We run robotics classes for schools, and I want our own small 3D-printed tracked robot with an infrared sensor that pans, so pupils can watch it stop, look both ways and choose a way round. We'd build about 25 a year. It lives in a storage box 190 x 130 x 80 mm inside and should weigh under 400 g, because ten of them travel in one crate. It also has to carry 100 g of whatever the class puts on its back.

It runs indoors on tables and rubber mats, and it must turn on the spot on a mat. About 0.1 m/s is right, since the pupils have to follow what it does. It should clear a 10 mm cable cover under its belly and notice a pale wall 10 cm away. Plan on a 7.4 V supply, 2 W on average and 2 hours of class per charge. Charging must work overnight from our micro-USB leads without opening anything. Please use what we already teach with: the Raspberry Pi Pico, and the common LM393 obstacle modules (board 31 x 14 mm, one 3 mm hole, three pins). If a track breaks, a helper should be able to mend it with hand tools and a soldering iron.

We're a small filament-printing workshop: 200 x 200 mm beds, a drill press and soldering irons, but no lathe or mill. One person builds them, so nothing should need a second pair of hands. I'd like to stay under 80 euros for parts and filament, and there's no money for moulds.

---

**What turning on a mat costs**

The hardest steady job is turning on the spot, because the tracks have to scrub sideways. I take the limits in the brief: 400 g plus 100 g of load, so 4.9 N on the ground, with a friction coefficient of 1 on rubber. No rollers press on the lower run, so the weight stands under the four wheels, 101.6 mm apart lengthwise, 94.2 mm across and 138.6 mm diagonally. Friction there must both drive and scrub, so each track must pull 4.9 / 2 x 101.6 / 138.6 = 1.8 N. A ten-tooth sprocket at 12.7 mm pitch has a pin circle of 41.1 mm, so that is 37 N mm at the shaft, before the track's own friction.

A small N20 gear motor at 60 rpm gives 45 N mm steadily and moves the track at 127 mm a turn, or 0.127 m/s. The same motor geared for twice the speed would give about 22 N mm steadily, which is less than the mat asks for. So 60 rpm it is, one motor per track. The driver limits each motor to 0.27 A, which caps the torque at about 100 N mm and the track's pull at 100 / 20.5 = 4.9 N. I size the running gear for that pull.

**Getting a 10 mm shaft into the wheel**

The motors lie end to end across the tail. The simple layout puts each gearbox against the inside of its side wall, 32.5 mm from the middle. But the shaft is only 10 mm long and the wheel starts at 42.4 mm, so it would enter by 0.1 mm. An extension shaft with its own bearing needs turned parts, which we can't make.

Instead, one beam holds both motors, and its ends pass out through windows in the side plates. The gearbox faces then stand at 40.2 mm, the shaft runs 7.8 mm into the 9.4 mm wheel, and the track pulls only 6.9 mm from the gearbox. That is 4.9 x 6.9 = 34 N mm of bending, or about 17 MPa in the D-shaped shaft. The gearbox's plain bush carries it alone, and I expect that bush to wear first; its life must be tested.

This settles the hull. The beam is 83.6 mm long and the hull is 65 mm wide inside, so it can't be lowered into a one-piece tub. I make a floor with the rear wall, two side plates, a front plate and a lid. Each prints flat or standing on its foot, and the longest is 135 mm, well inside the 200 mm beds. Small countersunk tapping screws hold the plates. The lid comes off for service, so its two screws run in heat-set inserts.

**Tracks without a mould**

Each track has 26 links: eight on each run and ten round the wheels. That makes 1,300 links a year. Even a 3,000-euro mould would add over 2 euros a link, or about 120 euros a robot in the first year. So the links are printed solid in PLA, lying on their pads, and both hinge bores are drilled in a jig. The pins are 1.75 mm printer filament. At 4.9 N a pin in double shear sees about 1 MPa.

The pins' ends are spread to hold them. To open a track, you cut away a pin's outer end and push the pin inwards. That works on the lower run, whose pins lie below the hull, and behind the tail; along the upper run the side plate is in the way, only 1.1 mm from the links.

**Idlers and tension**

Driving backwards, the pull runs round the idler, so its axle carries 2 x 4.9 = 9.8 N, 12.1 mm out from the side plate. That is 119 N mm, or about 90 MPa at the root of an M3 screw even if the clamped stack gave no help. Clamping it at about 330 N adds 330 / 4.5 = 73 MPa. Together that is 163 MPa, and even a class 4.6 screw yields only at 240. The screw clamps two stock bronze bushes, on which the idler turns. At about 0.3 MPa on average they are lightly loaded, as sintered bronze bears about 10 at this speed, and they spare us ball bearings.

Printed hinges have play, so fixed axles won't keep the track taut. A sprung arm would need to resist nearly 10 N in reverse and would then be far too stiff for a light track. I use a slot that gives 2 mm each way. Inside the plate a slider holds the axle's nut, and an M3 jack screw, turned from under the hull, pushes the slider forward and stops it from creeping back.

**The head**

The sensor module sits in a printed cover on a carrier, which a 9 g hobby servo turns 90 degrees each way. Spinning up about 10 g of head takes around 1 N mm, against 50 N mm from the servo, so the cheap plastic-gear type will do. It knows its own angle, which a plain gear motor wouldn't.

The carrier's column passes through a notch in the lid. Three sensor wires, pinched by a clip under the module's screw, drop through the same notch with a loop of slack.

The hollow bumper reaches 14.8 mm ahead of the front plate, 10.2 mm beyond the diodes, so a wall straight ahead meets the bumper first at any pan angle.

**Supply and wiring**

Two hours at 2 W is 4 Wh. A two-cell pack of 1 Ah holds 7.4 Wh, which leaves room for ageing. It lies ahead of the motors in a closed case, which stands in a rim on the floor, under a strap. The rim alone would leave the soft pouch bare if a fall cracked the hull. The case has 1.5 mm walls and weighs about 11 g, and a tongue on its cover closes the lead's slot down to the wires. One two-layer board above the motors carries the Pico, charger, converter and motor driver, with its USB socket at a window in the rear wall. At 0.3 A, a charge takes something over three hours. All leads end in plugs at the board.

**Materials**

PLA is the cheapest filament we print and it is stiff, so it makes most pieces. The motor beam is PETG because it holds warm motors. The axle spacers and sliders are PETG because they stay clamped, and the pack's case because it should bend before it cracks.

**Building it**

The motors go into their beam, and the beam onto the floor. Then come the board, the switch and the front plate with bumper and servo. The side plates close over the beam's ends, and the sliders drop in. Each track is pinned round its two wheels on the bench, where both ends of every pin can be reached, and goes on as a loop. After tensioning come the pack in its case, the plugs and the head. The lid slides in under the head last. The axle and hub nuts sit captive, so one person should manage each step; the first build has to show it.

**Check against the brief**

- Storage box: met. It measures about 164 x 118 x 72 mm over bumper, tracks, pin ends and cover, against 190 x 130 x 80 mm, and the panning head stays inside that outline.
- Under 400 g: I estimate 346 g with the pack's case; to be weighed.
- 100 g on top: included in the drive sum; the lid itself is to be tested.
- Turning on a mat: 37 N mm needed and 45 available, but track friction is unknown; to be tested, and if it takes over 8 N mm, the gearing must be slower.
- About 0.1 m/s: 0.127 m/s without load; to be tested with load.
- Clearance of 10 mm: met, 13.4 mm under the hull.
- Wall at 10 cm: to be tested, with the module's trimmer set.
- Pico and LM393 module: met, the board has room for the Pico and the cover for a 31 x 14 mm module.
- Two hours: 7.4 Wh / 2 W = 3.7 h from a new pack; the 2 W is to be measured.
- Charging closed, by micro-USB, overnight: the plug's grip, at most 10.6 x 8.5 mm, passes the 12.6 x 9.5 mm window in the rear wall with the lid on; the charging time is to be tested.
- Mending a track: to be tested with a helper.
- Under 80 euros: not costed; parts and filament still have to be priced. Printed tracks, stock bushes and the plastic-gear servo serve it.

Some weak spots stay open. The diodes sit 67 mm above the floor, so the robot can miss low obstacles; I have yet to ask whether the head must sit lower. Hard PLA pads may slip on a polished table, and would then need rubber facings. The PLA side plates will relax under the clamped axles, so the axle screws need checking; if they work loose, those plates must be PETG too. Drilling 104 hinge bores a robot is slow. A hot car will soften the hull, so it needs a filament that bears more heat, unless the buyer, whom I have yet to ask, can keep the crate out of one. And I haven't shown that it survives a fall from a table.

The fall is the gravest of these, because a cracked hull may let the soft lithium pouch be crushed or pierced, and that can start a fire among the pupils. The pack's case is there to prevent this, but I haven't shown that it does. Before release it must be proved on a dummy pack in drops from table height.

design.py (build123d, millimetres) builds the pieces and their assembly, and ends with product, the parts list, where each made piece names the folder of its shop programs. Its other words: bodies: what moves as one, the first standing still; joins: how the copies of a body hold; joints: a tree, each at 0 in the pose drawn; loops: pins that close a linkage; followers: pushed along until they touch; rolls: how it runs on the floor; cables: drawn only; order: each copy with the way it comes from, and how far; show: about six seconds of the product at work; along: threaded on before the wire is fixed; carries: the load of its use; yearly: how many are made in a year; spec: the ratings, loads, sizes and flows of such a product; drives: what moves each axis. Part 1 of 2:

FILE: design.py
"""Small printed tracked robot with a panning infrared sensor. x is forward, y to its left, z up."""

import math

from build123d import *


UP = (Align.CENTER, Align.CENTER, Align.MIN)
DOWN = (Align.CENTER, Align.CENTER, Align.MAX)
RIGHT, LEFT = -1, 1
SIDES = (RIGHT, LEFT)

# Screws that cut their own thread in the prints
PAN_D, PAN_L, PAN_HEAD_D, PAN_HEAD_H, PILOT_D, CLEAR_D = 2.2, 6.5, 4.2, 1.8, 1.7, 2.5  # ST2.2 x 6.5
SMALL_D, SMALL_L, SMALL_PILOT_D = 2, 8, 1.6  # countersunk in the side plates, with a pan head at servo and sensor
SMALL_HEAD_D, SMALL_HEAD_H, SIDE_HEAD_D, SIDE_SINK_D = 4, 1.6, 3.5, 4.1
PAN_POINT_L = 1.75

# The lid comes off for service, so it has M2 screws in heat-set inserts
LID_SCREW_D, LID_SCREW_L, LID_HEAD_D = 2, 8, 3.8
LID_INSERT_D, INSERT_L = 3, 4

# M3 hardware: nuts, ISO 7093 washers, ISO 4026 set screws and heat-set inserts
M3_D, M3_CLEAR_D, NUT_AF, NUT_T, WASHER_D, WASHER_T, SET_SCREW_L, M3_INSERT_D = 3, 3.2, 5.5, 2.4, 9, 0.8, 6, 4

FIT = 0.2  # play between prints that push together
LEAD_IN = 0.4

# Track link: the fork's pin is its origin, the tongue points along x, the pad faces z
PITCH, LINKS, TRACK_W = 12.7, 26, 22
PAD_Z, INNER_Z, PAD_EDGE = 4.2, -1.1, 0.3
PAD_FROM, PAD_TO, CROTCH, TONGUE_PAD_TO = 0.4, 8.9, 3.7, 12.2
TONGUE_W, FORK_GAP = 9.4, 10
FORK_R, BARREL_R = 2.1, 3.3
LUG = [(1.6, 0), (1.6, -3), (2.9, -4.4), (7.2, -4.4), (8.6, -2.9), (8.6, -1.3), (7.8, 0)]
LUG_SETBACK, LUG_ROOT_Y, LUG_TIP_Y = 1.7, 5.4, 6.3
PIN_D, FORK_BORE, TONGUE_BORE, BORE_MOUTH = 1.75, 1.8, 2, 0.3  # 1.75 mm printer filament
PIN_PROUD, PIN_RIDGE, PINCH_ANGLE = 0.7, 0.3, 50  # the outer end, as the side cutters pinch it
TONGUE_BORE_X = PITCH - 0.1  # set back by the pin's play, so that the taut track keeps the wheels' pitch

# Wheels
TEETH, WHEEL_R, WHEEL_W, GAP_R = 10, 18.3, 9.4, 3.5
TOOTH_ANGLE, TOOTH_CORNER_R = 360 / TEETH, 0.5
PIN_CIRCLE_R = PITCH / 2 / math.sin(math.pi / TEETH)
PHASE = 100  # a tooth gap, from +x over the top
DISH_R, DISH_VALLEY_R, DISH_DEPTH = 12.3, 8.5, 3.5
SPROCKET_HUB_R, IDLER_HUB_R = 4.6, 5.5
RUN_LINKS = (LINKS - TEETH) // 2
IDLER_X = 45
SPROCKET_X = IDLER_X - RUN_LINKS * PITCH
AXLE_Z = PAD_Z + PIN_CIRCLE_R * math.sin(math.radians(PHASE))
TRACK_Y = 47.1  # the middle of each track and of its wheels
WHEEL_IN = TRACK_Y - WHEEL_W / 2

# Hull: its pieces have their origin in the middle of its underside
HULL_L, HULL_W, HULL_H, AXLE_H = 135, 70, 41, 11
WALL, EDGE = 2.5, 0.7
CHIN, TAIL_CHIN = 7, 3  # the lower corners are cut at 45 degrees
FLOOR_T = 3
NOSE_X, SIDE_Y = HULL_L / 2, HULL_W / 2
INNER_X, INNER_Y = NOSE_X - WALL, SIDE_Y - WALL
CLEARANCE = AXLE_Z - AXLE_H
TAB_W, TAB_DEPTH = 7.5, 6.5
LID_SCREW_X, LID_SCREW_H = 44, 37.4
FLOOR_SCREW_X, FLOOR_SCREW_H = 29.5, 5.1
FRONT_SCREW_X, FRONT_SCREW_HS = 61.2, (6.8, 34.2)
RIB_PITCH, RIB_DEPTH, RIB_COUNT = 1.4, 0.25, 23
LEDGE, KEY_SIZE, KEY_Y = 1.5, (4, 10), 16
FOOT_X = INNER_X - TAB_W

# Lid
LID_T, LID_BEVEL, LID_BLEND, LID_CORNER_R = 4, 1.2, 2, 2.2
NOTCH_W, NOTCH_X, NOTCH_R = 15, 48, 4
LAMP_AT, LAMP_HOLE_D = (-12.5, 21), 4
LID_TAB_H, LID_STOP_L, LID_STOP_LEAN = LID_SCREW_H - TAB_W / 2, 2.5, 1.2

# Bumper: its origin is the middle of its back
BUMPER_W, BUMPER_H, BUMPER_OUT, BUMPER_WALL, BUMPER_NOSE_R = 67, 32, 14.8, 2, 4.5
BUMPER_WAIST, BUMPER_V_W, BUMPER_V_DEPTH, BUMPER_TIP = 38, 27, 13, 0.6
BUMPER_MID_H, BUMPER_EDGE_R = 22.7, 0.5
BUMPER_SCREW_Y, BUMPER_SCREW_ZS = 23.5, (-9, 10)  # the lower two pass through the back wall, and the upper two hold in bosses
BUMPER_SCREWS = [(side * BUMPER_SCREW_Y, z) for side in SIDES for z in BUMPER_SCREW_ZS]
BUMPER_BOSS_D, BUMPER_BOSS_L, BUMPER_SCREW_SUNK = 4.5, 5, 0.5

# N20 gear motor: 12 x 10 gearbox, 3 mm D shaft, two M1.6 threads in its face
MOTOR_W, MOTOR_H, MOTOR_GEARS, MOTOR_CAN, MOTOR_PLATE = 12, 10, 9, 15, 1.5
SHAFT_D, SHAFT_FLAT, SHAFT_L, MOTOR_BOSS_D, MOTOR_BOSS_H = 3, 2.5, 10, 4, 0.8
MOTOR_SCREW_D, MOTOR_SCREW_L, MOTOR_HEAD_D, MOTOR_SCREW_X, MOTOR_TAG_X = 1.6, 3, 3, 4.5, 4

# Motor mount: its noses pass through the side plates and bring each gearbox up to its sprocket
MOUNT_WALL, MOUNT_END_WALL, MOUNT_CORNER, MOUNT_GAP = 2, 1.6, 1.5, 0.6
MOUNT_END_Y = WHEEL_IN - MOUNT_GAP
MOTOR_Y = MOUNT_END_Y - MOUNT_END_WALL  # the gearbox's face
MOTOR_BACK_Y = MOTOR_Y - MOTOR_GEARS - MOTOR_CAN
MOUNT_AXLE_H = AXLE_H - FLOOR_T
MOUNT_W, MOUNT_H = MOTOR_W + FIT + 2 * MOUNT_WALL, MOUNT_AXLE_H + (MOTOR_H + FIT) / 2 + MOUNT_WALL
SPINE_X, SPINE_H, MOUNT_SCREWS = 13.5, 8, [(10, side * 26) for side in SIDES]

# Sprocket's seat: the shaft bottoms in a D bore, and a set screw in a captive nut bears on its flat
SHAFT_IN, VENT_D = MOTOR_Y + SHAFT_L - WHEEL_IN, 2.4
SHAFT_PLAY = FIT  # the D bore is left as printed, and closes to a push fit
SET_SCREW_Z, HUB_NUT_Y = 3.2, 5.6

# Idler axle: an M3 screw clamps two oil-soaked bronze bushes, 3 x 6 x 4, on which the idler turns
AXLE_L, AXLE_HEAD_D, AXLE_HEAD_H = 25, 6.5, 1.2
BUSH_D, BUSH_L, BUSH_EDGE = 6, 4, 0.2
BUSH_FLANGE_D, BUSH_FLANGE_T = 9, 1.5
END_FLOAT, JOURNAL_PLAY, SPACER_D = 0.3, 0.1, 13
BUSH_Y = WHEEL_IN - END_FLOAT / 2
SPACER_L, JOURNAL_L = BUSH_Y - WASHER_T - SIDE_Y, 2 * BUSH_L - BUSH_FLANGE_T - END_FLOAT

# Track tensioner: a slider holds the axle's nut, and a jack screw that is turned from under the hull pushes it forward
AXLE_SLOT_W, TAKE_UP = 3.3, 2  # the axle slides so far each way
SLIDER_T, SLIDER_WALL, SLIDER_HALF_L, SLIDER_HALF_H = 6, 1.6, 7, AXLE_H - FLOOR_T - FIT
JACK_ANGLE, JACK_TIP, JACK_BOSS, JACK_BOSS_R = 45, 6, 8, 4.2  # the tip and the boss's face are measured from the axle
JACK_Y = INNER_Y - JACK_BOSS_R
JACK_WAY = Vector(-math.cos(math.radians(JACK_ANGLE)), 0, -math.sin(math.radians(JACK_ANGLE)))  # from the axle down the screw

# 9 g servo, lying across the hull
SERVO_L, SERVO_W, SERVO_EARS, SERVO_EAR_T, SERVO_HOLES = 22.8, 12.2, 32.3, 2.5, 27.8
SERVO_UP, SERVO_DOWN, SERVO_AX, SERVO_COLLAR_D, SERVO_COLLAR_H = 6.8, 15.9, 6.1, 11.6, 4
SPLINE_D, SPLINE_H, SPLINE_TEETH = 4.8, 3, 21
SERVO_SEAT_H, SERVO_PLAY, SERVO_LEAD_H, BRACKET_W, BRACKET_TIP = 23.6, 0.25, -11.9, 4.6, 4.4
SERVO_MID_Y = SERVO_L / 2 - SERVO_AX
SERVO_SCREW_YS = [SERVO_MID_Y + way * SERVO_HOLES / 2 for way in SIDES]
SPLINE_TOP_Z = CLEARANCE + SERVO_SEAT_H + SERVO_UP + SERVO_COLLAR_H + SPLINE_H
SPLINE_GRIP, SPLINE_GAP = 2.5, (0.5, 0.3)
HORN_HUB_D, HORN_WEB, HORN_ARM_T, HORN_ARM_W, HORN_REACH = 7.2, 1.2, 1.5, 5, 5.8  # its two-armed horn, with the arms snipped short

# Sensor head: its pieces have their origin on the pan axis, where cover and carrier meet
PAN_X, PAN_RANGE, HEAD_RISE = 58.5, 90, 13.6
HEAD_Z = SPLINE_TOP_Z + HEAD_RISE
COVER_REAR, COVER_FRONT, COVER_W, COVER_H, COVER_WALL, COVER_ROOF = -30.3, 12.2, 20, 8, 1.5, 1.2
COVER_TAIL_R, COVER_EDGE_R = 2, 1
FLANGE_W, FLANGE_T, EAR_Y, SPARE_HOLE_X = 32, 1.8, 13, -21
PIN_NOTCH_W, PIN_NOTCH_X = 10, -19
WINDOW_AT, WINDOW_SIZE = (-8, -2.4), (8, 8.6)
MOUNT_X, PEEP_Y, PEEP_D = -15.2, 4.9, 2
CARRIER_W, CARRIER_T, BOSS_D = 8.6, 3.2, 8
FOOT_D, FOOT_ROOF, HORN_PLAY, CARRIER_WEB = 12, 0.6, 0.1, 1.6
HORN_SCREW_D, HORN_SCREW_L, HORN_WELL_D, MOUNT_BOSS_D = 2, 6, 4.6, 5
SENSOR_REAR, SENSOR_L, SENSOR_W, SENSOR_T, SENSOR_H = -26.5, 31, 14, 1.6, 1.4  # LM393 obstacle module
DIODE_D, DIODE_L, DIODE_Y, DIODE_H, DIODE_TIP = 5, 8.6, 3.4, 2.8, 13.6
TRIMMER_AT, TRIMMER_W, TRIMMER_H = (-8, -3), 6.8, 4.8
HEADER_X, HEADER_PITCH, HEADER_PIN_H, HEADER_TIP = -21, 2.54, 7.6, -29
CLIP_SIZE, CLIP_HOLE_D, GROOVE_Y, GROOVE_W, GROOVE_H = (4.6, 12, 1.8), 2.2, 3.1, 2.2, 0.7

# Battery: a pack of two 803040 lithium cells in a closed case, lying across the floor in a low rim, under a strap
PACK_X, PACK_L, PACK_W, PACK_H, PACK_EDGE_R = 31, 42, 30, 16.5, 2
PACK_PLAY, RIM_T, RIM_H, PACK_LEAD_Y, PACK_LEAD_H = 0.4, 1.2, 4, 15, 8
CASE_WALL, CASE_EDGE_R, LEAD_SLOT_W, LEAD_RISE = 1.5, 1, 5.5, 2  # the wires already bend upwards in their slot
CASE_W, CASE_L, CASE_H = PACK_W + 2 * (PACK_PLAY + CASE_WALL), PACK_L + 2 * (PACK_PLAY + CASE_WALL), PACK_H + PACK_PLAY + 2 * CASE_WALL
STRAP_W, STRAP_T, STRAP_PLAY = 10, 1, 0.3
STRAP_GROOVE = STRAP_T + FIT

# Rear wall: rocker switch in its 13.5 x 8.5 cut-out, and a window for a micro-USB plug
SWITCH_Y, SWITCH_H, SWITCH_CUT, SWITCH_PANEL = 17.5, 33.4, (13.5, 8.5), 1.5
SWITCH_RIM, SWITCH_DEPTH, SWITCH_TILT, SWITCH_TAB_L, SWITCH_TABS, SWITCH_GABLE = 1.5, 10.5, 11, 6, (0, 5), 0.9
USB_H, USB_WINDOW, USB_LEDGE = 26.4, (12.6, 9.5), 3  # clears the largest micro-B grip, 10.6 x 8.5

# Control board: its origin is on its underside
BOARD_X, BOARD_H, BOARD_W, BOARD_T, BOARD_R = -35, 22.4, 59, 1.6, 2
BOARD_REAR, BOARD_FRONT = -28.5, 46.5
BOARD_HOLES = [(x, y) for x in (-2, 42.5) for y in (-26, 26)]
BOARD_HOLE_D, POST_D = 2.5, 6
PICO_X, PICO_USB_LEGS = -2.5, ((-24, 2.725, 2.2), (-20.97, 2.425, 1.85))  # Raspberry Pi Pico: x, y and hole for the legs of its USB socket
JST = {"PH": dict(pitch=2, ends=3.9, deep=4.5, high=6, mid=0.55, amps=2), "XH": dict(pitch=2.5, ends=4.9, deep=5.75, high=7, mid=0.525, amps=3)}
SOCKETS = {  # series, poles, middle of the row of pins, turn
    "battery": ("XH", 4, (8.25, 25), 180),
    "switch": ("XH", 2, (30, 25), 180),
    "left motor": ("PH", 2, (-23.5, -17.4), 270),
    "right motor": ("PH", 2, (-23.5, -24.6), 270),
    "servo": ("XH", 3, (7, -25.3), 0),
    "sensor": ("PH", 3, (17.1, -25.3), 0),
}
SOCKET_WALL, SOCKET_FLOOR, PLUG_PROUD = 0.6, 1.5, 2
WIRE_D, SENSOR_WIRE_D, BEND_R = 1.1, 0.9, 3.4


# Pilot holes by piece: mouths, the way in, diameter, depth
FLOOR_PILOTS = [
    *[([(x, side * INNER_Y, FLOOR_SCREW_H) for x in (-FLOOR_SCREW_X, FLOOR_SCREW_X)], (0, -side, 0), SMALL_PILOT_D, TAB_DEPTH) for side in SIDES],
    ([(BOARD_X + x, y, BOARD_H) for x, y in BOARD_HOLES], (0, 0, -1), PILOT_D, 7),
    ([tuple(Vector(IDLER_X, side * JACK_Y, AXLE_H) + JACK_WAY * JACK_BOSS) for side in SIDES], tuple(JACK_WAY), M3_INSERT_D, INSERT_L + 0.3),
]
MOUNT_PILOTS = [([(x, y, 0) for x, y in MOUNT_SCREWS], (0, 0, 1), SMALL_PILOT_D, TAB_DEPTH)]
FRONT_PILOTS = [
    *[([(FRONT_SCREW_X, side * INNER_Y, h) for h in FRONT_SCREW_HS], (0, -side, 0), SMALL_PILOT_D, TAB_DEPTH) for side in SIDES],
    ([(PAN_X, y, SERVO_SEAT_H) for y in SERVO_SCREW_YS], (0, 0, -1), SMALL_PILOT_D, 6.4),
]
LID_PILOTS = [([(x, side * (INNER_Y - FIT), LID_SCREW_H)], (0, -side, 0), d, TAB_DEPTH) for x, d in ((-LID_SCREW_X, LID_INSERT_D), (LID_SCREW_X, SMALL_PILOT_D)) for side in SIDES]
BUMPER_PILOTS = [([(0, side * BUMPER_SCREW_Y, z) for side in SIDES], (1, 0, 0), PILOT_D, depth) for z, depth in zip(BUMPER_SCREW_ZS, (BUMPER_WALL, BUMPER_BOSS_L))]
CARRIER_PILOTS = [([(0, side * EAR_Y, 0) for side in SIDES], (0, 0, -1), PILOT_D, CARRIER_T)]
COVER_PILOTS = [([(MOUNT_X, 0, SENSOR_H + SENSOR_T)], (0, 0, 1), SMALL_PILOT_D, COVER_H - SENSOR_H - SENSOR_T)]
SIDE_SCREWS = [(x, FLOOR_SCREW_H) for x in (-FLOOR_SCREW_X, FLOOR_SCREW_X)], [(FRONT_SCREW_X, h) for h in FRONT_SCREW_HS], [(x, LID_SCREW_H) for x in (-LID_SCREW_X, LID_SCREW_X)]


def pilot_holes(groups):
    """Cuts the pilot holes, each with its lead-in, into the piece being built."""
    for mouths, way, d, depth in groups:
        with Locations(*[Plane(at, z_dir=-Vector(way)) for at in mouths]):
            Cylinder(d / 2, depth, align=DOWN, mode=Mode.SUBTRACT)
            Cone(d / 2, d / 2 + 0.2, 0.2, align=DOWN, mode=Mode.SUBTRACT)


def mount_outline(grow=0):
    """The section of the motor mount's noses, which stands on its origin."""
    with BuildSketch(mode=Mode.PRIVATE) as outline:
        with Locations((0, MOUNT_H / 2)):
            Rectangle(MOUNT_W + 2 * grow, MOUNT_H + 2 * grow)
        chamfer(outline.vertices(), MOUNT_CORNER)
    return outline.sketch


def horn_outline(reach, grow=0):
    """The servo's horn from above: a hub and two arms along x."""
    with BuildSketch(mode=Mode.PRIVATE) as outline:
        Rectangle(2 * reach, HORN_ARM_W + 2 * grow)
        Circle(reach, mode=Mode.INTERSECT)
        Circle(HORN_HUB_D / 2 + grow)
    return outline.sketch


def facing(x, y, z, way):
    """A place whose z points along way * y."""
    return Location((x, y, z), (-90 * way, 0, 0))


def cross_recess(top, width, depth):
    """The cutter for a cross recess in a head whose top is at z = top."""
    with BuildPart() as recess:
        for plane in (Plane.XZ, Plane.YZ):
            with BuildSketch(plane):
                Polygon((-width / 2, top), (-width / 8, top - depth), (width / 8, top - depth), (width / 2, top), align=None)
            extrude(amount=width / 9, both=True)
    return recess.part


# ---------------------------------------------------------------- Hull


def make_floor():
    # Floor and rear wall, with the board's posts, the battery's rim and the jack screws' bosses
    with BuildPart() as floor:
        with BuildSketch(Plane.XZ):
            Polygon((FOOT_X - FIT, 0), (FOOT_X - FIT, FLOOR_T), (-INNER_X, FLOOR_T), (-INNER_X, HULL_H),
                    (EDGE - NOSE_X, HULL_H), (-NOSE_X, HULL_H - EDGE), (-NOSE_X, TAIL_CHIN), (TAIL_CHIN - NOSE_X, 0), align=None)
        extrude(amount=INNER_Y, both=True)
        with Locations(*[(FOOT_X, side * KEY_Y, 0) for side in SIDES]):  # for the front plate's keys
            Box(2 * (KEY_SIZE[0] + FIT), KEY_SIZE[1] + 2 * FIT, FLOOR_T, align=UP, mode=Mode.SUBTRACT)
        with Locations(*[(x, side * (INNER_Y - TAB_DEPTH / 2), 0) for x, h in SIDE_SCREWS[0] for side in SIDES]):
            Box(TAB_W, TAB_DEPTH, FLOOR_SCREW_H + TAB_W / 2, align=UP)
        with Locations(*[Location((SPROCKET_X + x, y, 0), (180, 0, 0)) for x, y in MOUNT_SCREWS]):
            CounterSinkHole(CLEAR_D / 2, SIDE_SINK_D / 2, counter_sink_angle=90)
        # Tensioners: a boss whose face looks up at the axle, and the key's way in from below
        face, across = Vector(IDLER_X, 0, AXLE_H) + JACK_WAY * JACK_BOSS, JACK_WAY.cross(Vector(0, -1, 0))
        top, toe = face + across * JACK_BOSS_R, face - across * (face.Z / across.Z)
        for side in SIDES:
            with BuildSketch(Plane.XZ.offset(-side * JACK_Y)):
                Polygon((FLOOR_SCREW_X, 0), (toe.X, 0), (top.X, top.Z), (FLOOR_SCREW_X, top.Z), align=None)
            extrude(amount=JACK_BOSS_R, both=True)
            with Locations(Plane(face + Vector(0, side * JACK_Y, 0), z_dir=JACK_WAY)):
                Cylinder(M3_CLEAR_D / 2, AXLE_H, align=UP, mode=Mode.SUBTRACT)
        # Board: four posts, and a ledge under its USB end
        with Locations(*[(BOARD_X + x, y, 0) for x, y in BOARD_HOLES]):
            Cylinder(POST_D / 2, BOARD_H, align=UP)
        with BuildSketch(Plane.XZ):
            with Locations((-INNER_X, BOARD_H)):
                Polygon((0, 0), (0, -USB_LEDGE - 1), (USB_LEDGE, -1), (USB_LEDGE, 0), align=None)
        extrude(amount=USB_WINDOW[0] / 2, both=True)
        # Battery: a rim, and two slots joined by a groove underneath for the strap
        with BuildSketch(Plane.XY.offset(FLOOR_T)):
            with Locations((PACK_X, 0)):
                RectangleRounded(CASE_W + 2 * (FIT + RIM_T), CASE_L + 2 * (FIT + RIM_T), RIM_T)
                Rectangle(CASE_W + 2 * FIT, CASE_L + 2 * FIT, mode=Mode.SUBTRACT)
        extrude(amount=RIM_H)
        slot_l = 2 * STRAP_T
        with Locations((PACK_X, 0, 0)):
            Box(CASE_W, STRAP_W + 2 * STRAP_PLAY, STRAP_GROOVE, align=UP, mode=Mode.SUBTRACT)
            with GridLocations(CASE_W + slot_l, 1, 2, 1):
                Box(slot_l, STRAP_W + 2 * STRAP_PLAY, FLOOR_T + RIM_H, align=UP, mode=Mode.SUBTRACT)
        # Rear wall: switch and USB window
        with BuildSketch(Plane.YZ.offset(-INNER_X)):
            with Locations((SWITCH_Y, SWITCH_H)):
                Rectangle(*SWITCH_CUT)
            with Locations((SWITCH_Y, SWITCH_H + SWITCH_CUT[1] / 2)):  # a gable behind the switch's rim shortens the printer's bridge
                Trapezoid(SWITCH_CUT[0], SWITCH_GABLE, 35, align=(Align.CENTER, Align.MIN))
            with Locations((0, USB_H)):
                RectangleRounded(*USB_WINDOW, 1.5)
        extrude(amount=-WALL, mode=Mode.SUBTRACT)
        with BuildSketch(Plane.YZ.offset(-INNER_X)):  # thinned to the panel that the switch snaps into
            with Locations((SWITCH_Y, SWITCH_H)):
                Rectangle(SWITCH_CUT[0] + 4, SWITCH_CUT[1])
        extrude(amount=SWITCH_PANEL - WALL, mode=Mode.SUBTRACT)
        pilot_holes(FLOOR_PILOTS)
    return floor.part


def make_right_side_plate():
    outer = Plane.XZ.offset(SIDE_Y)
    with BuildPart() as plate:
        with BuildSketch(outer) as outline:
            with Locations((0, HULL_H / 2)):
                Rectangle(HULL_L, HULL_H)
            for corner, chin in zip(outline.vertices().group_by(Axis.Y)[0].sort_by(Axis.X), (TAIL_CHIN, CHIN)):
                chamfer(corner, chin)
            fillet(outline.vertices().group_by(Axis.Y)[-1], 1)
        extrude(amount=-WALL)
        chamfer(plate.faces().sort_by(Axis.Y)[0].edges(), EDGE)
        with BuildSketch(Plane.XZ.offset(INNER_Y)):  # ribs on the inside
            with Locations((0, FLOOR_T + LEDGE)):  # lies on the floor between its tabs
                Rectangle(2 * (FLOOR_SCREW_X - FIT) - TAB_W, 2 * LEDGE - 2 * FIT)
            with Locations((IDLER_X, AXLE_H + SLIDER_HALF_H + FIT + LEDGE)):  # guides the axle's slider, and keeps it from turning
                Rectangle(2 * (SLIDER_HALF_L + TAKE_UP), 2 * LEDGE)
            for way in SIDES:  # lead the lid's tabs home, and stop them at their screws
                x, top = LID_SCREW_X + TAB_W / 2 + FIT, HULL_H - EDGE
                corners = [(x, LID_TAB_H), (x + LID_STOP_L, LID_TAB_H), (x + LID_STOP_L, top), (x + LID_STOP_LEAN, top), (x, LID_TAB_H + LEDGE)]
                Polygon(*[(way * x, h) for x, h in corners[::way]], align=None)
        extrude(amount=-LEDGE)
        with BuildSketch(outer):  # for the axle and the motor mount
            with Locations((IDLER_X, AXLE_H)):
                SlotCenterToCenter(2 * TAKE_UP, AXLE_SLOT_W)
            with Locations((SPROCKET_X, FLOOR_T)):
                add(mount_outline(FIT))
        extrude(amount=-WALL, mode=Mode.SUBTRACT)
        with Locations(outer):
            with Locations(*[at for row in SIDE_SCREWS for at in row]):
                CounterSinkHole(CLEAR_D / 2, SIDE_SINK_D / 2, counter_sink_angle=90)
    return plate.part


def make_left_side_plate():
    with BuildPart() as plate:
        add(mirror(make_right_side_plate(), about=Plane.XZ, mode=Mode.PRIVATE))
    return plate.part


def make_front_plate():
    reach = INNER_X - PAN_X + 3.5
    with BuildPart() as plate:
        with BuildSketch(Plane.XZ):
            Polygon((FOOT_X, 0), (NOSE_X, 0), (NOSE_X, HULL_H - EDGE), (NOSE_X - EDGE, HULL_H), (INNER_X, HULL_H), (INNER_X, FLOOR_T + CHIN - WALL),
                    (NOSE_X - CHIN, FLOOR_T), (FOOT_X, FLOOR_T), align=None)
        extrude(amount=INNER_Y, both=True)
        with Locations(*[(FOOT_X - KEY_SIZE[0] / 2, side * KEY_Y, 0) for side in SIDES]):  # keys that enter the floor
            Box(*KEY_SIZE, FLOOR_T, align=UP)
        with BuildSketch(Plane.XZ):  # fine ribs across its face
            with Locations((NOSE_X, (HULL_H + CHIN - EDGE) / 2)):
                with GridLocations(1, RIB_PITCH, 1, RIB_COUNT):
                    Polygon((0, -RIB_PITCH / 3), (0, RIB_PITCH / 3), (-RIB_DEPTH, 0), align=None)
        extrude(amount=INNER_Y, both=True, mode=Mode.SUBTRACT)
        with Locations(*[(INNER_X - TAB_W / 2, side * (INNER_Y - TAB_DEPTH / 2), 0) for side in SIDES]):  # columns for the side screws
            Box(TAB_W, TAB_DEPTH, FRONT_SCREW_HS[1] + TAB_W / 2, align=UP)
        with BuildSketch(Plane.XZ):
            Polygon((NOSE_X - CHIN, 0), (NOSE_X, 0), (NOSE_X, CHIN), align=None)
        extrude(amount=SIDE_Y, both=True, mode=Mode.SUBTRACT)
        for side in SIDES:  # brackets under the servo's ears
            with BuildSketch(Plane.XZ.offset(-SERVO_MID_Y - side * (SERVO_L / 2 + SERVO_PLAY))):
                with Locations((INNER_X, SERVO_SEAT_H)):
                    Polygon((0, 0), (-reach, 0), (-reach, -BRACKET_TIP), (0, -BRACKET_TIP - reach), align=None)
            extrude(amount=-side * BRACKET_W)
        with Locations(*[Plane((INNER_X, y, BUMPER_MID_H + z), z_dir=(-1, 0, 0)) for y, z in BUMPER_SCREWS]):
            Cylinder(CLEAR_D / 2, WALL, align=DOWN, mode=Mode.SUBTRACT)
            with Locations((0, 0, -BUMPER_SCREW_SUNK)):
                Cylinder(PAN_HEAD_D / 2 + FIT, reach, align=UP, mode=Mode.SUBTRACT)
        pilot_holes(FRONT_PILOTS)
    return plate.part


def make_lid():
    with BuildPart() as lid:
        with BuildSketch(Plane.XY.offset(HULL_H)) as outline:
            Rectangle(HULL_L, HULL_W)
            with Locations((NOSE_X, 0)):
                RectangleRounded(2 * (NOSE_X - NOTCH_X), NOTCH_W, NOTCH_R, mode=Mode.SUBTRACT)
            fillet(outline.vertices().filter_by(lambda v: abs(v.X) > INNER_X), LID_CORNER_R)
        extrude(amount=LID_T)
        chamfer(lid.faces().sort_by(Axis.Z)[-1].edges(), LID_BEVEL)
        chamfer(lid.faces().sort_by(Axis.Z)[0].edges(), EDGE)
        fillet(lid.edges().filter_by(Plane.XY).group_by(Axis.Z)[-2], LID_BLEND)
        with Locations((*LAMP_AT, HULL_H + LID_T)):
            CounterSinkHole(LAMP_HOLE_D / 2, LAMP_HOLE_D / 2 + EDGE, counter_sink_angle=90)
        with Locations(*[(x, side * (INNER_Y - FIT - TAB_DEPTH / 2), HULL_H) for x, h in SIDE_SCREWS[2] for side in SIDES]):  # tabs
            Box(TAB_W, TAB_DEPTH, HULL_H - LID_TAB_H, align=DOWN)
        chamfer(lid.edges().filter_by(Axis.X).group_by(Axis.Z)[0], 2 * LEAD_IN)
        pilot_holes(LID_PILOTS)
    return lid.part


def make_bumper():
    top, centre = BUMPER_H / 2, BUMPER_OUT - BUMPER_NOSE_R
    run = centre - BUMPER_WALL
    normal = math.pi - math.atan2(top, run) - math.acos(BUMPER_NOSE_R / math.hypot(top, run))  # of the slopes, from x
    with BuildPart() as bumper:
        for inset, mode in ((0, Mode.ADD), (BUMPER_WALL, Mode.SUBTRACT)):  # a triangular tube with a round nose
            r = BUMPER_NOSE_R - inset
            nose = (centre + r * math.cos(normal), r * math.sin(normal))
            heel = top - inset / math.sin(normal)
            with BuildSketch(Plane.XZ) as section:
                with BuildLine():
                    back = [(BUMPER_WALL, heel)] if inset else [(0, top), (BUMPER_WALL, top)]
                    Polyline((nose[0], -nose[1]), *[(x, -z) for x, z in back[::-1]], *back, nose)
                    ThreePointArc(nose, (centre + r, 0), (nose[0], -nose[1]))
                make_face()
                if inset:
                    fillet(section.vertices().group_by(Axis.X)[0], BUMPER_EDGE_R)
            extrude(amount=BUMPER_W / 2, both=True, mode=mode)
        with BuildSketch(Plane.YZ):  # four V notches leave an X
            for way in SIDES:
                Polygon((way * BUMPER_WAIST / 2, 0), (way * BUMPER_W / 2, -top + BUMPER_TIP), (way * BUMPER_W / 2, top - BUMPER_TIP), align=None)
                Polygon((0, way * (top - BUMPER_V_DEPTH)), (BUMPER_V_W / 2, way * top), (-BUMPER_V_W / 2, way * top), align=None)
        extrude(amount=BUMPER_OUT, mode=Mode.SUBTRACT)
        knife_edges = []  # where the end notches cut the slopes' outer faces, and the middle ones their inner faces
        for slope in bumper.faces().filter_by(GeomType.PLANE).filter_by(lambda f: abs(abs(f.normal_at().X) - math.cos(normal)) < 1e-3):
            cut = slope.edges().filter_by(GeomType.LINE).filter_by(Axis.Y, reverse=True)
            knife_edges += [e for e in cut if (abs(e.center().Y) > BUMPER_WAIST / 2) == (slope.normal_at().X > 0)]
        fillet(knife_edges, BUMPER_EDGE_R)
        with Locations(*[Plane((0, side * BUMPER_SCREW_Y, BUMPER_SCREW_ZS[1]), z_dir=(1, 0, 0)) for side in SIDES]):  # under the upper slope
            Cylinder(BUMPER_BOSS_D / 2, BUMPER_BOSS_L, align=UP)
        pilot_holes(BUMPER_PILOTS)
    return bumper.part


def make_motor_mount():
    # One beam for both motors; its origin is on its underside, below the shafts. Each gearbox is screwed by its face into a closed nose
    pocket_w, pocket_h = MOTOR_W + FIT, MOTOR_H + FIT
    with BuildPart() as mount:
        with BuildSketch(Plane.XZ):
            add(mount_outline())
        extrude(amount=MOUNT_END_Y, both=True)
        chamfer(mount.faces().filter_by(Axis.Y).edges(), LEAD_IN)
        Box(SPINE_X, 2 * (INNER_Y - FIT), SPINE_H, align=(Align.MIN, Align.CENTER, Align.MIN))
        with Locations((0, 0, MOUNT_AXLE_H)):
            Box(pocket_w, 2 * MOTOR_Y, pocket_h, mode=Mode.SUBTRACT)
            with Locations((0, 0, pocket_h / 2)):  # open over the cans, which go in from above and cool there
                Box(MOUNT_W, 2 * (MOTOR_Y - MOTOR_GEARS), MOUNT_WALL, align=UP, mode=Mode.SUBTRACT)
        with Locations((-INNER_X - SPROCKET_X, 0, 0)):  # passes the ledge under the board
            Box(2 * (USB_LEDGE + LEAD_IN), USB_WINDOW[0] + 2 * LEAD_IN, MOUNT_H, align=UP, mode=Mode.SUBTRACT)
        with Locations(*[facing(0, side * MOUNT_END_Y, MOUNT_AXLE_H, side) for side in SIDES]):
            Cylinder((MOTOR_BOSS_D + FIT) / 2, MOUNT_END_WALL, align=DOWN, mode=Mode.SUBTRACT)
            with GridLocations(2 * MOTOR_SCREW_X, 1, 2, 1):
                CounterSinkHole((MOTOR_SCREW_D + FIT) / 2, MOTOR_HEAD_D / 2, depth=MOUNT_END_WALL, counter_sink_angle=90)
        with Locations(*[facing(0, side * MOTOR_Y, MOUNT_AXLE_H, -side) for side in SIDES]):
            Cone((MOTOR_BOSS_D + FIT) / 2, (MOTOR_BOSS_D + FIT) / 2 + 0.3, 0.3, align=DOWN, mode=Mode.SUBTRACT)
        pilot_holes(MOUNT_PILOTS)
    return mount.part


def make_pack_case():
    # Its origin is on its underside. The pack's lead drops into a slot in the rear wall
    with BuildPart() as case:
        with BuildSketch():
            RectangleRounded(CASE_W, CASE_L, CASE_WALL)
        extrude(amount=CASE_H - CASE_WALL)
        with Locations((0, 0, CASE_WALL)):
            Box(PACK_W + 2 * PACK_PLAY, PACK_L + 2 * PACK_PLAY, CASE_H, align=UP, mode=Mode.SUBTRACT)
        with Locations((-CASE_W / 2, PACK_LEAD_Y, CASE_WALL + PACK_LEAD_H - WIRE_D / 2 - FIT)):
            Box(2 * (CASE_WALL + PACK_PLAY), LEAD_SLOT_W, CASE_H, align=UP, mode=Mode.SUBTRACT)
    return case.part


def make_pack_cover():
    # Lies on the case at z = 0, and its tongue closes the lead's slot down to the wires
    with BuildPart() as cover:
        with BuildSketch():
            RectangleRounded(CASE_W, CASE_L, CASE_WALL)
        extrude(amount=CASE_WALL)
        fillet(cover.faces().sort_by(Axis.Z)[-1].edges(), CASE_EDGE_R)
        with Locations(((CASE_WALL - CASE_W) / 2, PACK_LEAD_Y, 0)):
            Box(CASE_WALL, LEAD_SLOT_W - 2 * FIT, CASE_H - 2 * CASE_WALL - PACK_LEAD_H - LEAD_RISE, align=DOWN)
    return cover.part


# ---------------------------------------------------------------- Running gear


def wheel_blank(hub_r):
    """Ten round gaps for the links' barrels, and a V-shaped dish round the hub. The outer face is at z = WHEEL_W."""
    with BuildPart() as wheel:
        with BuildSketch() as rim:
            Circle(WHEEL_R)
            with PolarLocations(PIN_CIRCLE_R, TEETH):
                Circle(GAP_R, mode=Mode.SUBTRACT)
            fillet(rim.vertices(), TOOTH_CORNER_R)
        extrude(amount=WHEEL_W)
        chamfer(wheel.faces().filter_by(Plane.XY).edges(), LEAD_IN)
        with BuildSketch(Plane.XZ):
            Polygon((hub_r, WHEEL_W), (DISH_VALLEY_R, WHEEL_W - DISH_DEPTH), (DISH_R, WHEEL_W), align=None)
        revolve(axis=Axis.Z, mode=Mode.SUBTRACT)
    return wheel.part


def make_sprocket():
    bore_r, pocket_w = (SHAFT_D + SHAFT_PLAY) / 2, NUT_AF + FIT
    with BuildPart() as sprocket:
        add(wheel_blank(SPROCKET_HUB_R))
        with BuildSketch():  # a push fit on the N20's 3 mm D shaft, which runs on past the track's middle
            Circle(bore_r)
            with Locations((0, SHAFT_FLAT - SHAFT_D / 2 + SHAFT_PLAY / 2)):
                Rectangle(SHAFT_D, SHAFT_D, align=(Align.CENTER, Align.MIN), mode=Mode.SUBTRACT)
        extrude(amount=SHAFT_IN, mode=Mode.SUBTRACT)
        Cone(bore_r + LEAD_IN, 1, bore_r + LEAD_IN - 1, align=UP, mode=Mode.SUBTRACT)
        with Locations((0, 0, WHEEL_W)):
            CounterSinkHole(VENT_D / 2, SHAFT_D / 2 + 0.6, depth=WHEEL_W - SHAFT_IN, counter_sink_angle=90)
        with BuildSketch(Plane.XZ.offset(-HUB_NUT_Y)):  # the nut drops in from the back
            with Locations((0, SET_SCREW_Z)):
                RegularPolygon(pocket_w / 2, 6, major_radius=False, rotation=90)
            Rectangle(pocket_w, SET_SCREW_Z, align=(Align.CENTER, Align.MIN))
        extrude(amount=NUT_T + FIT, mode=Mode.SUBTRACT)
        with Locations(facing(0, 0, SET_SCREW_Z, LEFT)):  # the set screw goes in through a tooth
            Cylinder(M3_CLEAR_D / 2, PIN_CIRCLE_R, align=UP, mode=Mode.SUBTRACT)
    return sprocket.part


def make_idler():
    bore_r = (BUSH_D + JOURNAL_PLAY) / 2
    with BuildPart() as idler:
        add(wheel_blank(IDLER_HUB_R))
        with Locations((0, 0, WHEEL_W)):
            CounterBoreHole(bore_r, BUSH_FLANGE_D / 2 + FIT, WHEEL_W - JOURNAL_L)
        with Locations((0, 0, JOURNAL_L)):
            Cone(bore_r, bore_r + LEAD_IN, LEAD_IN, align=DOWN, mode=Mode.SUBTRACT)
        Cone(bore_r + LEAD_IN, bore_r, LEAD_IN, align=UP, mode=Mode.SUBTRACT)
    return idler.part


def make_axle_spacer():
    # Stands on the side plate at z = 0, and holds the idler out in line with the sprocket
    with BuildPart() as spacer:
        Cylinder(SPACER_D / 2, SPACER_L, align=UP)
        Hole(M3_CLEAR_D / 2)
        chamfer(spacer.faces().filter_by(Plane.XY).edges(), LEAD_IN)
    return spacer.part


def make_axle_slider():
    # Lies on the inside of the side plate at z = 0. The jack screw bears on one of its two slopes, so that it serves both sides
    slope, tip = math.tan(math.radians(JACK_ANGLE)), JACK_TIP / math.cos(math.radians(JACK_ANGLE))
    half = [(SLIDER_HALF_L, SLIDER_HALF_H), (SLIDER_HALF_H * slope - tip, SLIDER_HALF_H), (-SLIDER_HALF_L, (tip - SLIDER_HALF_L) / slope)]
    with BuildPart() as slider:
        with BuildSketch():
            Polygon(*half, *[(x, -y) for x, y in half[::-1]], align=None)
            Circle(M3_CLEAR_D / 2, mode=Mode.SUBTRACT)
        extrude(amount=SLIDER_T)
        chamfer(slider.faces().sort_by(Axis.Z)[0].edges(), LEAD_IN)
        with BuildSketch(Plane.XY.offset(SLIDER_WALL)):  # the washer slides in from the front
            with Locations((SLIDER_HALF_L / 2, 0)):
                SlotCenterToCenter(SLIDER_HALF_L, WASHER_D + 2 * FIT)
        extrude(amount=WASHER_T + FIT, mode=Mode.SUBTRACT)
        with BuildSketch(Plane.XY.offset(SLIDER_WALL)):  # holds the locknut
            RegularPolygon((NUT_AF + FIT) / 2, 6, major_radius=False, rotation=90)
        extrude(amount=SLIDER_T, mode=Mode.SUBTRACT)
    return slider.part


def make_track_link():
    edge_y = TRACK_W / 2
    with BuildPart() as link:
        with BuildSketch(Plane.XZ):  # fork and web
            Polygon((PAD_FROM, 0), (PAD_TO, 0), (PAD_TO, PAD_Z), (PAD_FROM, PAD_Z), align=None)
            Circle(FORK_R)
        extrude(amount=edge_y, both=True)
        Box(2 * CROTCH, FORK_GAP, 4 * PAD_Z, mode=Mode.SUBTRACT)
        with BuildSketch(Plane.XZ):  # tongue; its barrel takes the sprocket's pull
            Polygon((CROTCH, INNER_Z), (TONGUE_PAD_TO, INNER_Z), (TONGUE_PAD_TO, PAD_Z), (CROTCH, PAD_Z), align=None)
            with Locations((PITCH, 0)):
                Circle(BARREL_R)
                heel = (TONGUE_PAD_TO - PITCH, PAD_Z - 2 * PAD_EDGE)  # a ramp from the pad carries the barrel as it is printed
                touch = math.atan2(heel[1], heel[0]) - math.acos(BARREL_R / math.hypot(*heel))
                Polygon((heel[0], 0), (BARREL_R * math.cos(touch), BARREL_R * math.sin(touch)), heel, align=None)
        extrude(amount=TONGUE_W / 2, both=True)
        chamfer(link.faces().sort_by(Axis.Z)[-1].edges(), PAD_EDGE)
        tip = min(z for x, z in LUG)
        with BuildPart() as lugs:  # they guide the wheel between them
            with BuildSketch(Plane.XZ):
                Polygon(*LUG, align=None)
            extrude(amount=edge_y - LUG_SETBACK, both=True)
            with BuildSketch(Plane.YZ):
                Polygon((LUG_ROOT_Y, 0), (-LUG_ROOT_Y, 0), (-LUG_ROOT_Y, tip / 2), (-LUG_TIP_Y, tip), (LUG_TIP_Y, tip), (LUG_ROOT_Y, tip / 2), align=None)
            extrude(amount=PITCH, mode=Mode.SUBTRACT)
        with BuildSketch(Plane.XZ):
            Circle(FORK_BORE / 2)
            with Locations((TONGUE_BORE_X, 0)):
                Circle(TONGUE_BORE / 2)
        extrude(amount=edge_y, both=True, mode=Mode.SUBTRACT)
        for side in SIDES:  # lead-ins for the pin; its ends are spread into the outer two
            for x, y, bore in ((0, edge_y, FORK_BORE), (0, -FORK_GAP / 2, FORK_BORE), (TONGUE_BORE_X, TONGUE_W / 2, TONGUE_BORE)):
                with Locations(facing(x, side * y, 0, side)):
                    Cone(bore / 2, bore / 2 + BORE_MOUTH, BORE_MOUTH, align=DOWN, mode=Mode.SUBTRACT)
    return link.part


def make_track_pin():
    # It goes in dry. Its inner end is spread flush with a hot iron, and its outer end, at +y, is pinched wider than the bore as it is snipped.
    r, head_r, face, tip = PIN_D / 2, FORK_BORE / 2 + BORE_MOUTH, TRACK_W / 2, TRACK_W / 2 + PIN_PROUD
    neck = face - (head_r - r)
    with BuildPart() as pin:
        with BuildSketch():
            Polygon((0, -face), (head_r, -face), (r, -neck), (r, neck), (head_r, face), (head_r, tip), (0, tip), align=None)
        revolve(axis=Axis.Y)
        with BuildSketch():
            Polygon((PIN_RIDGE / 2, tip), (PIN_D, tip - (PIN_D - PIN_RIDGE / 2) * math.tan(math.radians(PINCH_ANGLE))), (PIN_D, tip), align=None)
            mirror(about=Plane.YZ)
        extrude(amount=PIN_D, both=True, mode=Mode.SUBTRACT)
    return pin.part


# ---------------------------------------------------------------- Sensor head


def make_sensor_carrier():
    seat, flare = HORN_WEB - HEAD_RISE, (FOOT_D - BOSS_D) / 2
    with BuildPart() as carrier:
        with BuildSketch():
            SlotCenterToCenter(2 * EAR_Y, CARRIER_W, rotation=90)
        extrude(amount=-CARRIER_T)
        Cylinder(BOSS_D / 2, -seat, align=DOWN)
        with Locations((0, 0, seat + FOOT_ROOF)):  # a foot under the lid, keyed over the horn's arms
            Cone(FOOT_D / 2, BOSS_D / 2, flare, align=UP)
            Cylinder(FOOT_D / 2, FOOT_ROOF + HORN_ARM_T + LEAD_IN, align=DOWN)
        with BuildSketch(Plane.XY.offset(seat)):
            add(horn_outline(FOOT_D, HORN_PLAY / 2))
        extrude(amount=-HORN_ARM_T - LEAD_IN, mode=Mode.SUBTRACT)
        chamfer(carrier.faces().filter_by(Plane.XY).group_by(Axis.Z)[0].edges(), LEAD_IN)
        CounterBoreHole(CLEAR_D / 2, HORN_WELL_D / 2, -seat - CARRIER_WEB)
        pilot_holes(CARRIER_PILOTS)
    return carrier.part


def make_sensor_cover():
    length, mid = COVER_FRONT - COVER_REAR, (COVER_FRONT + COVER_REAR) / 2
    room_h, board_end = COVER_H - COVER_ROOF, SENSOR_REAR + SENSOR_L
    with BuildPart() as cover:
        with Locations((mid, 0, 0)):
            Box(length, COVER_W, COVER_H, align=UP)
        fillet(cover.edges().filter_by(Axis.Y).group_by(Axis.Z)[-1].sort_by(Axis.X)[0], COVER_TAIL_R)
        top = cover.edges().filter_by(lambda e: e.center().Z > COVER_H - COVER_TAIL_R and abs(e.center().Y) > COVER_W / 2 - 0.1)
        fillet(top, COVER_EDGE_R)
        chamfer(cover.faces().sort_by(Axis.X)[-1].edges().filter_by(lambda e: e.center().Z > 0), LEAD_IN)
        with BuildSketch():
            with Locations((mid, 0)):
                RectangleRounded(length, FLANGE_W, 1.5)
        extrude(amount=FLANGE_T)
        with BuildSketch(Plane.YZ.offset(COVER_FRONT)):  # open below; wide at the diodes, close round the board
            RectangleRounded(COVER_W - 2 * COVER_WALL, 2 * room_h, 1.5)
        extrude(amount=board_end - COVER_FRONT, mode=Mode.SUBTRACT)
        with Locations(((SENSOR_REAR - FIT + COVER_FRONT) / 2, 0, 0)):
            Box(COVER_FRONT - SENSOR_REAR + FIT, SENSOR_W + 2 * FIT, room_h, align=UP, mode=Mode.SUBTRACT)
        with Locations((MOUNT_X, 0, SENSOR_H + SENSOR_T)):  # the module is screwed up against this boss
            Cylinder(MOUNT_BOSS_D / 2, room_h - SENSOR_H - SENSOR_T, align=UP)
        with BuildSketch():
            with Locations((COVER_REAR, 0)):  # for the header
                Rectangle(2 * (PIN_NOTCH_X - COVER_REAR), PIN_NOTCH_W)
            with Locations(WINDOW_AT):  # for the trimmer
                RectangleRounded(*WINDOW_SIZE, 0.5)
            with Locations(*[(MOUNT_X, side * PEEP_Y) for side in SIDES]):  # over the two indicator lamps
                Circle(PEEP_D / 2)
            with Locations(*[(0, side * EAR_Y) for side in SIDES]):
                Circle(CLEAR_D / 2)
            with Locations(*[(SPARE_HOLE_X, side * EAR_Y) for side in SIDES]):
                Circle(PEEP_D / 2)
        extrude(amount=COVER_H, mode=Mode.SUBTRACT)
        pilot_holes(COVER_PILOTS)
    return cover.part


def make_wire_clip():
    # Under the sensor's screw it pinches the three wires to the board, so that panning doesn't bend them at the solder
    with BuildPart() as clip:
        with BuildSketch():
            RectangleRounded(*CLIP_SIZE[:2], 0.5)
            Circle(CLIP_HOLE_D / 2, mode=Mode.SUBTRACT)
        extrude(amount=-CLIP_SIZE[2])
        with GridLocations(1, 2 * GROOVE_Y, 1, 2):
            Box(CLIP_SIZE[0], GROOVE_W, GROOVE_H, align=DOWN, mode=Mode.SUBTRACT)
    return clip.part


def make_control_board():
    with BuildPart() as board:
        with BuildSketch():
            with Locations(((BOARD_REAR + BOARD_FRONT) / 2, 0)):
                RectangleRounded(BOARD_FRONT - BOARD_REAR, BOARD_W, BOARD_R)
            with Locations(*BOARD_HOLES):
                Circle(BOARD_HOLE_D / 2, mode=Mode.SUBTRACT)
            for x, y, d in PICO_USB_LEGS:
                with Locations(*[(PICO_X + x, side * y) for side in SIDES]):
                    Circle(d / 2, mode=Mode.SUBTRACT)
        extrude(amount=BOARD_T)
    return board.part


# ---------------------------------------------------------------- Bought: sensor module, in the head's coordinates


def make_sensor_board():
    top = SENSOR_H + SENSOR_T
    with BuildPart() as board:
        with BuildSketch(Plane.XY.offset(SENSOR_H)):
            with Locations((SENSOR_REAR + SENSOR_L / 2, 0)):
                Rectangle(SENSOR_L, SENSOR_W)
            with Locations((MOUNT_X, 0)):
                Circle(1.5, mode=Mode.SUBTRACT)
        extrude(amount=SENSOR_T)
        with Locations((0, 0, top)):
            with Locations((TRIMMER_AT[0], 3.8)):
                Box(3.9, 4.9, 1.6, align=UP)  # LM393
            with Locations(*[(x, side * 5.2) for x in (MOUNT_X, HEADER_X) for side in SIDES]):
                Box(2, 1.25, 0.8, align=UP)  # indicator lamps and their resistors
            with Locations((-1.5, 0)):
                with GridLocations(1, 3, 1, 4):
                    Box(2, 1.25, 0.6, align=UP)
    return board.part


def make_sensor_trimmer():
    with BuildPart() as trimmer:
        with Locations((*TRIMMER_AT, SENSOR_H + SENSOR_T)):
            Box(TRIMMER_W, TRIMMER_W, TRIMMER_H, align=UP)
            with Locations((0, 0, TRIMMER_H)):
                Cylinder(1.6, 1.5, align=DOWN, mode=Mode.SUBTRACT)
    return trimmer.part


def make_trimmer_rotor():
    top = SENSOR_H + SENSOR_T + TRIMMER_H
    with BuildPart() as rotor:
        with Locations((*TRIMMER_AT, top)):
            Cylinder(1.6, 1.5, align=DOWN)
            add(cross_recess(0, 2.6, 0.9), mode=Mode.SUBTRACT)
    return rotor.part


def make_sensor_diode():
    # A 5 mm diode that lies along x, with its two leads straight back on the board
    base = DIODE_TIP - DIODE_L
    with BuildPart() as diode:
        with BuildSketch():
            with BuildLine():
                Polyline((DIODE_TIP - DIODE_D / 2, DIODE_D / 2), (base + 1, DIODE_D / 2), (base + 1, 2.9), (base, 2.9), (base, 0), (DIODE_TIP, 0))
                RadiusArc((DIODE_TIP, 0), (DIODE_TIP - DIODE_D / 2, DIODE_D / 2), -DIODE_D / 2)
            make_face()
        revolve(axis=Axis.X)
        with Locations(*[(base - 1.5, way * HEADER_PITCH / 2, SENSOR_H + SENSOR_T - DIODE_H) for way in SIDES]):
            Box(3.2, 0.5, 0.5, align=UP)
    return diode.part

def make_sensor_header():
    top, pin = SENSOR_H + SENSOR_T, 0.64
    with BuildPart() as header:
        with Locations((HEADER_X, 0, top)):
            Box(HEADER_PITCH, 3 * HEADER_PITCH, 2.5, align=UP)
            with GridLocations(1, HEADER_PITCH, 1, 3):
                Box(pin, pin, HEADER_PIN_H - top + pin / 2, align=UP)
        with Locations(((HEADER_X + HEADER_TIP) / 2, 0, HEADER_PIN_H)):
            with GridLocations(1, HEADER_PITCH, 1, 3):
                Box(HEADER_X - HEADER_TIP, pin, pin)
    return header.part


# ---------------------------------------------------------------- Bought: drives and supply


def make_gear_motor():
    end = -MOTOR_GEARS - MOTOR_CAN
    with BuildPart() as motor:
        Box(MOTOR_W, MOTOR_H, MOTOR_PLATE, align=DOWN)  # front plate
        with Locations((0, 0, 1 - MOTOR_GEARS)):
            Box(MOTOR_W, MOTOR_H, 1, align=DOWN)
        with Locations(*[(way * (MOTOR_W / 2 - 1.1), way * (1.1 - MOTOR_H / 2), -0.5) for way in SIDES]):
            Cylinder(1, MOTOR_GEARS - 1, align=DOWN)  # posts between the plates
        with Locations((-1.8, -1.8, 0.8 - MOTOR_GEARS)):
            Cylinder(2.9, 3.2, align=UP)  # a middle gear
        Cylinder(MOTOR_BOSS_D / 2, MOTOR_BOSS_H, align=UP)
        Cylinder(SHAFT_D / 2 + 0.03, 4, mode=Mode.SUBTRACT)
        with GridLocations(2 * MOTOR_SCREW_X, 1, 2, 1):
            Cylinder(MOTOR_SCREW_D / 2, 4, mode=Mode.SUBTRACT)
        with BuildSketch(Plane.XY.offset(-MOTOR_GEARS)):
            Circle(MOTOR_W / 2)
            Rectangle(MOTOR_W + 1, MOTOR_H, mode=Mode.INTERSECT)
        extrude(amount=-MOTOR_CAN)
        with Locations((0, 0, end)):
            Cylinder(2.5, 1, align=DOWN)  # rear bearing
            with GridLocations(2 * MOTOR_TAG_X, 1, 2, 1):
                Box(0.4, 1.8, 3, align=DOWN)  # terminals
    return motor.part


def make_gear_motor_shaft():
    with BuildPart() as shaft:
        with Locations((0, 0, -4.5)):
            Cylinder(SHAFT_D / 2, SHAFT_L + 4.5, align=UP)
        with Locations((0, SHAFT_FLAT - SHAFT_D / 2, MOTOR_BOSS_H + 0.2)):
            Box(SHAFT_D, SHAFT_D, SHAFT_L, align=(Align.CENTER, Align.MIN, Align.MIN), mode=Mode.SUBTRACT)
        with BuildSketch(Plane.XY.offset(-4.5)):
            Circle(3.3)
            with PolarLocations(3.5, 22):
                Rectangle(0.9, 0.5)  # teeth of the last gear
        extrude(amount=2.8)
    return shaft.part


def make_motor_capacitor():
    # A ceramic disc across the motor's terminals, in the motor's coordinates
    with BuildPart() as capacitor:
        with Locations((0, 0, -MOTOR_GEARS - MOTOR_CAN - 2.2)):
            Cylinder(2, 1.8)
            fillet(capacitor.edges().filter_by(GeomType.CIRCLE), 0.7)
            Cylinder(0.25, 2 * MOTOR_TAG_X - 0.4, rotation=(0, 90, 0))
    return capacitor.part


def make_servo_case():
    mid = -SERVO_MID_Y
    with BuildPart() as case:
        with Locations((mid, 0, -SERVO_DOWN)):
            Box(SERVO_L, SERVO_W, SERVO_UP + SERVO_DOWN, align=UP)
        fillet(case.edges().filter_by(Axis.Z), 0.6)
        for z in (3.6, -10.2):  # seams between lid, middle and floor
            with BuildSketch(Plane.XY.offset(z)):
                with Locations((mid, 0)):
                    Rectangle(SERVO_L + 1, SERVO_W + 1)
                    Rectangle(SERVO_L - 0.5, SERVO_W - 0.5, mode=Mode.SUBTRACT)
            extrude(amount=0.25, mode=Mode.SUBTRACT)
        with BuildSketch():
            with Locations((mid, 0)):
                RectangleRounded(SERVO_EARS, SERVO_W, 1)
                with GridLocations(SERVO_HOLES, 1, 2, 1):
                    Circle(SMALL_D / 2, mode=Mode.SUBTRACT)
        extrude(amount=SERVO_EAR_T)
        with BuildSketch(Plane.XY.offset(SERVO_UP)):
            Circle(SERVO_COLLAR_D / 2)
            with Locations((-6.6, 0)):
                Circle(2.8)
        extrude(amount=SERVO_COLLAR_H)
        with Locations((0, 0, SERVO_UP + SERVO_COLLAR_H)):
            Hole(SPLINE_D / 2 + 0.2, 2)
        with Locations((SERVO_AX, 0, SERVO_LEAD_H)):
            Box(3, 3.9, 1.7, mode=Mode.SUBTRACT)  # where the lead comes out
    return case.part


def make_servo_output():
    top = SERVO_UP + SERVO_COLLAR_H + SPLINE_H
    with BuildPart() as output:
        with Locations((0, 0, top)):
            Cylinder(SPLINE_D / 2, SPLINE_H + 2, align=DOWN)
            with PolarLocations(SPLINE_D / 2, SPLINE_TEETH):
                Box(*SPLINE_GAP, SPLINE_GRIP, align=DOWN, mode=Mode.SUBTRACT)  # between the teeth
            Hole(HORN_SCREW_D / 2, SPLINE_H + 1)
    return output.part


def make_servo_horn():
    # Its origin is on top of the spline
    with BuildPart() as horn:
        with BuildSketch(Plane.XY.offset(HORN_WEB)):
            add(horn_outline(HORN_REACH))
        extrude(amount=-HORN_ARM_T)
        Cylinder(HORN_HUB_D / 2, SPLINE_GRIP, align=DOWN)
        with BuildSketch():  # 21 teeth for the 4.8 mm spline
            Circle(SPLINE_D / 2)
            with PolarLocations(SPLINE_D / 2, SPLINE_TEETH, start_angle=-90):
                Rectangle(*SPLINE_GAP, mode=Mode.SUBTRACT)
        extrude(amount=-SPLINE_GRIP, mode=Mode.SUBTRACT)
        Hole((HORN_SCREW_D + FIT) / 2)
    return horn.part


def make_battery_pack():
    with BuildPart() as pack:
        Box(PACK_W, PACK_L, PACK_H, align=UP)
        fillet(pack.edges().filter_by(Axis.Y), PACK_EDGE_R)
        fillet(pack.faces().filter_by(Axis.Y).edges(), PACK_EDGE_R / 2)
    return pack.part


def make_battery_strap():
    # Its origin is under the pack's case, on top of the floor
    low = STRAP_GROOVE - FLOOR_T
    with BuildPart() as strap:
        for grow, mode in ((STRAP_T, Mode.ADD), (0, Mode.SUBTRACT)):
            with BuildSketch(Plane.XZ) as loop:
                with Locations((0, low - grow)):
                    Rectangle(CASE_W + 2 * grow, CASE_H - low + 2 * grow, align=(Align.CENTER, Align.MIN))
                fillet(loop.vertices().group_by(Axis.Y)[-1], CASE_EDGE_R + grow)
                if grow:
                    fillet(loop.vertices().group_by(Axis.Y)[0], grow)
            extrude(amount=STRAP_W / 2, both=True, mode=mode)
    return strap.part


def make_switch_housing():
    cut_l, cut_w = SWITCH_CUT
    with BuildPart() as housing:
        Box(15, 10.5, SWITCH_RIM, align=UP)
        fillet(housing.edges().filter_by(Axis.Z), 1)
        chamfer(housing.faces().sort_by(Axis.Z)[-1].edges(), 0.5)
        Box(cut_l - 0.3, cut_w - 0.3, SWITCH_DEPTH, align=DOWN)
        with BuildSketch(Plane.XZ):  # snap wedges at both ends, for panels of 0.8 to 2
            end = cut_l / 2 - 0.2
            Polygon((end, -0.8), (end + 0.75, -2.4), (end, -6.8), align=None)
            mirror(about=Plane.YZ)
        extrude(amount=1.9, both=True)
        with Locations((0, 0, -4)):  # well for the rocker
            Box(cut_l - 2.3, cut_w - 1.7, 15, align=UP, mode=Mode.SUBTRACT)
        with Locations(facing(0, 0, SWITCH_RIM / 2, LEFT)):
            Cylinder(0.65, cut_w - 0.8, mode=Mode.SUBTRACT)
        with Locations(*[(x, 0, -SWITCH_DEPTH) for x in SWITCH_TABS]):
            Box(0.8, 2.8, SWITCH_TAB_L, align=DOWN)
    return housing.part


def make_switch_rocker():
    r, slope, top = SWITCH_CUT[0] / 2 - 1.3, math.tan(math.radians(SWITCH_TILT)), SWITCH_RIM / 2 + 0.3
    with BuildPart() as level:
        with BuildSketch(Plane.XZ):
            Circle(r)
            Polygon((0, top), (r, top + r * slope), (r, -2), (-r, -2), (-r, top + r * slope), align=None, mode=Mode.INTERSECT)
        extrude(amount=SWITCH_CUT[1] / 2 - 1, both=True)
        Cylinder(0.6, SWITCH_CUT[1] - 0.9, rotation=(90, 0, 0))
        with BuildSketch(Plane(Location((0.55 * r, 0, top + 0.55 * r * slope), (0, -SWITCH_TILT, 0)))):
            Rectangle(r * 0.4, 0.6)  # on
        extrude(amount=-0.2, mode=Mode.SUBTRACT)
        with BuildSketch(Plane(Location((-0.55 * r, 0, top + 0.55 * r * slope), (0, SWITCH_TILT, 0)))):
            Circle(r * 0.2)  # off
            Circle(r * 0.2 - 0.5, mode=Mode.SUBTRACT)
        extrude(amount=-0.2, mode=Mode.SUBTRACT)
    with BuildPart() as rocker:
        with Locations(Location((0, 0, SWITCH_RIM / 2), (0, -SWITCH_TILT, 0))):
            add(level.part)
    return rocker.part


def jst_size(series, poles):
    size = JST[series]
    return size["pitch"] * (poles - 1) + size["ends"], size["deep"], size["high"]


def make_socket(series, poles):
    length, deep, high = jst_size(series, poles)
    with BuildPart() as socket:
        Box(length, deep, high, align=UP)
        with Locations((0, 0, SOCKET_FLOOR)):
            Box(length - 2 * SOCKET_WALL, deep - 2 * SOCKET_WALL, high, align=UP, mode=Mode.SUBTRACT)
            with Locations((0, deep / 2)):
                Box(JST[series]["pitch"] * (poles - 1), deep, high, align=UP, mode=Mode.SUBTRACT)  # keyway
    return socket.part


def make_plug(series, poles):
    length, deep, high = jst_size(series, poles)
    with BuildPart() as plug:
        with Locations((0, 0, SOCKET_FLOOR)):
            Box(length - 2 * SOCKET_WALL, deep - 2 * SOCKET_WALL, high - SOCKET_FLOOR + PLUG_PROUD, align=UP)
            with Locations((0, deep / 4)):
                Box(JST[series]["pitch"] * (poles - 1) - FIT, deep / 2, high - SOCKET_FLOOR + PLUG_PROUD, align=UP)  # key
        with Locations((0, 0, high + PLUG_PROUD)):
            Box(length, deep, 1, align=DOWN)
            with GridLocations(JST[series]["pitch"], 1, poles, 1):
                Box(1.5, 1.8, 2, align=DOWN, mode=Mode.SUBTRACT)  # the wires' mouths
    return plug.part
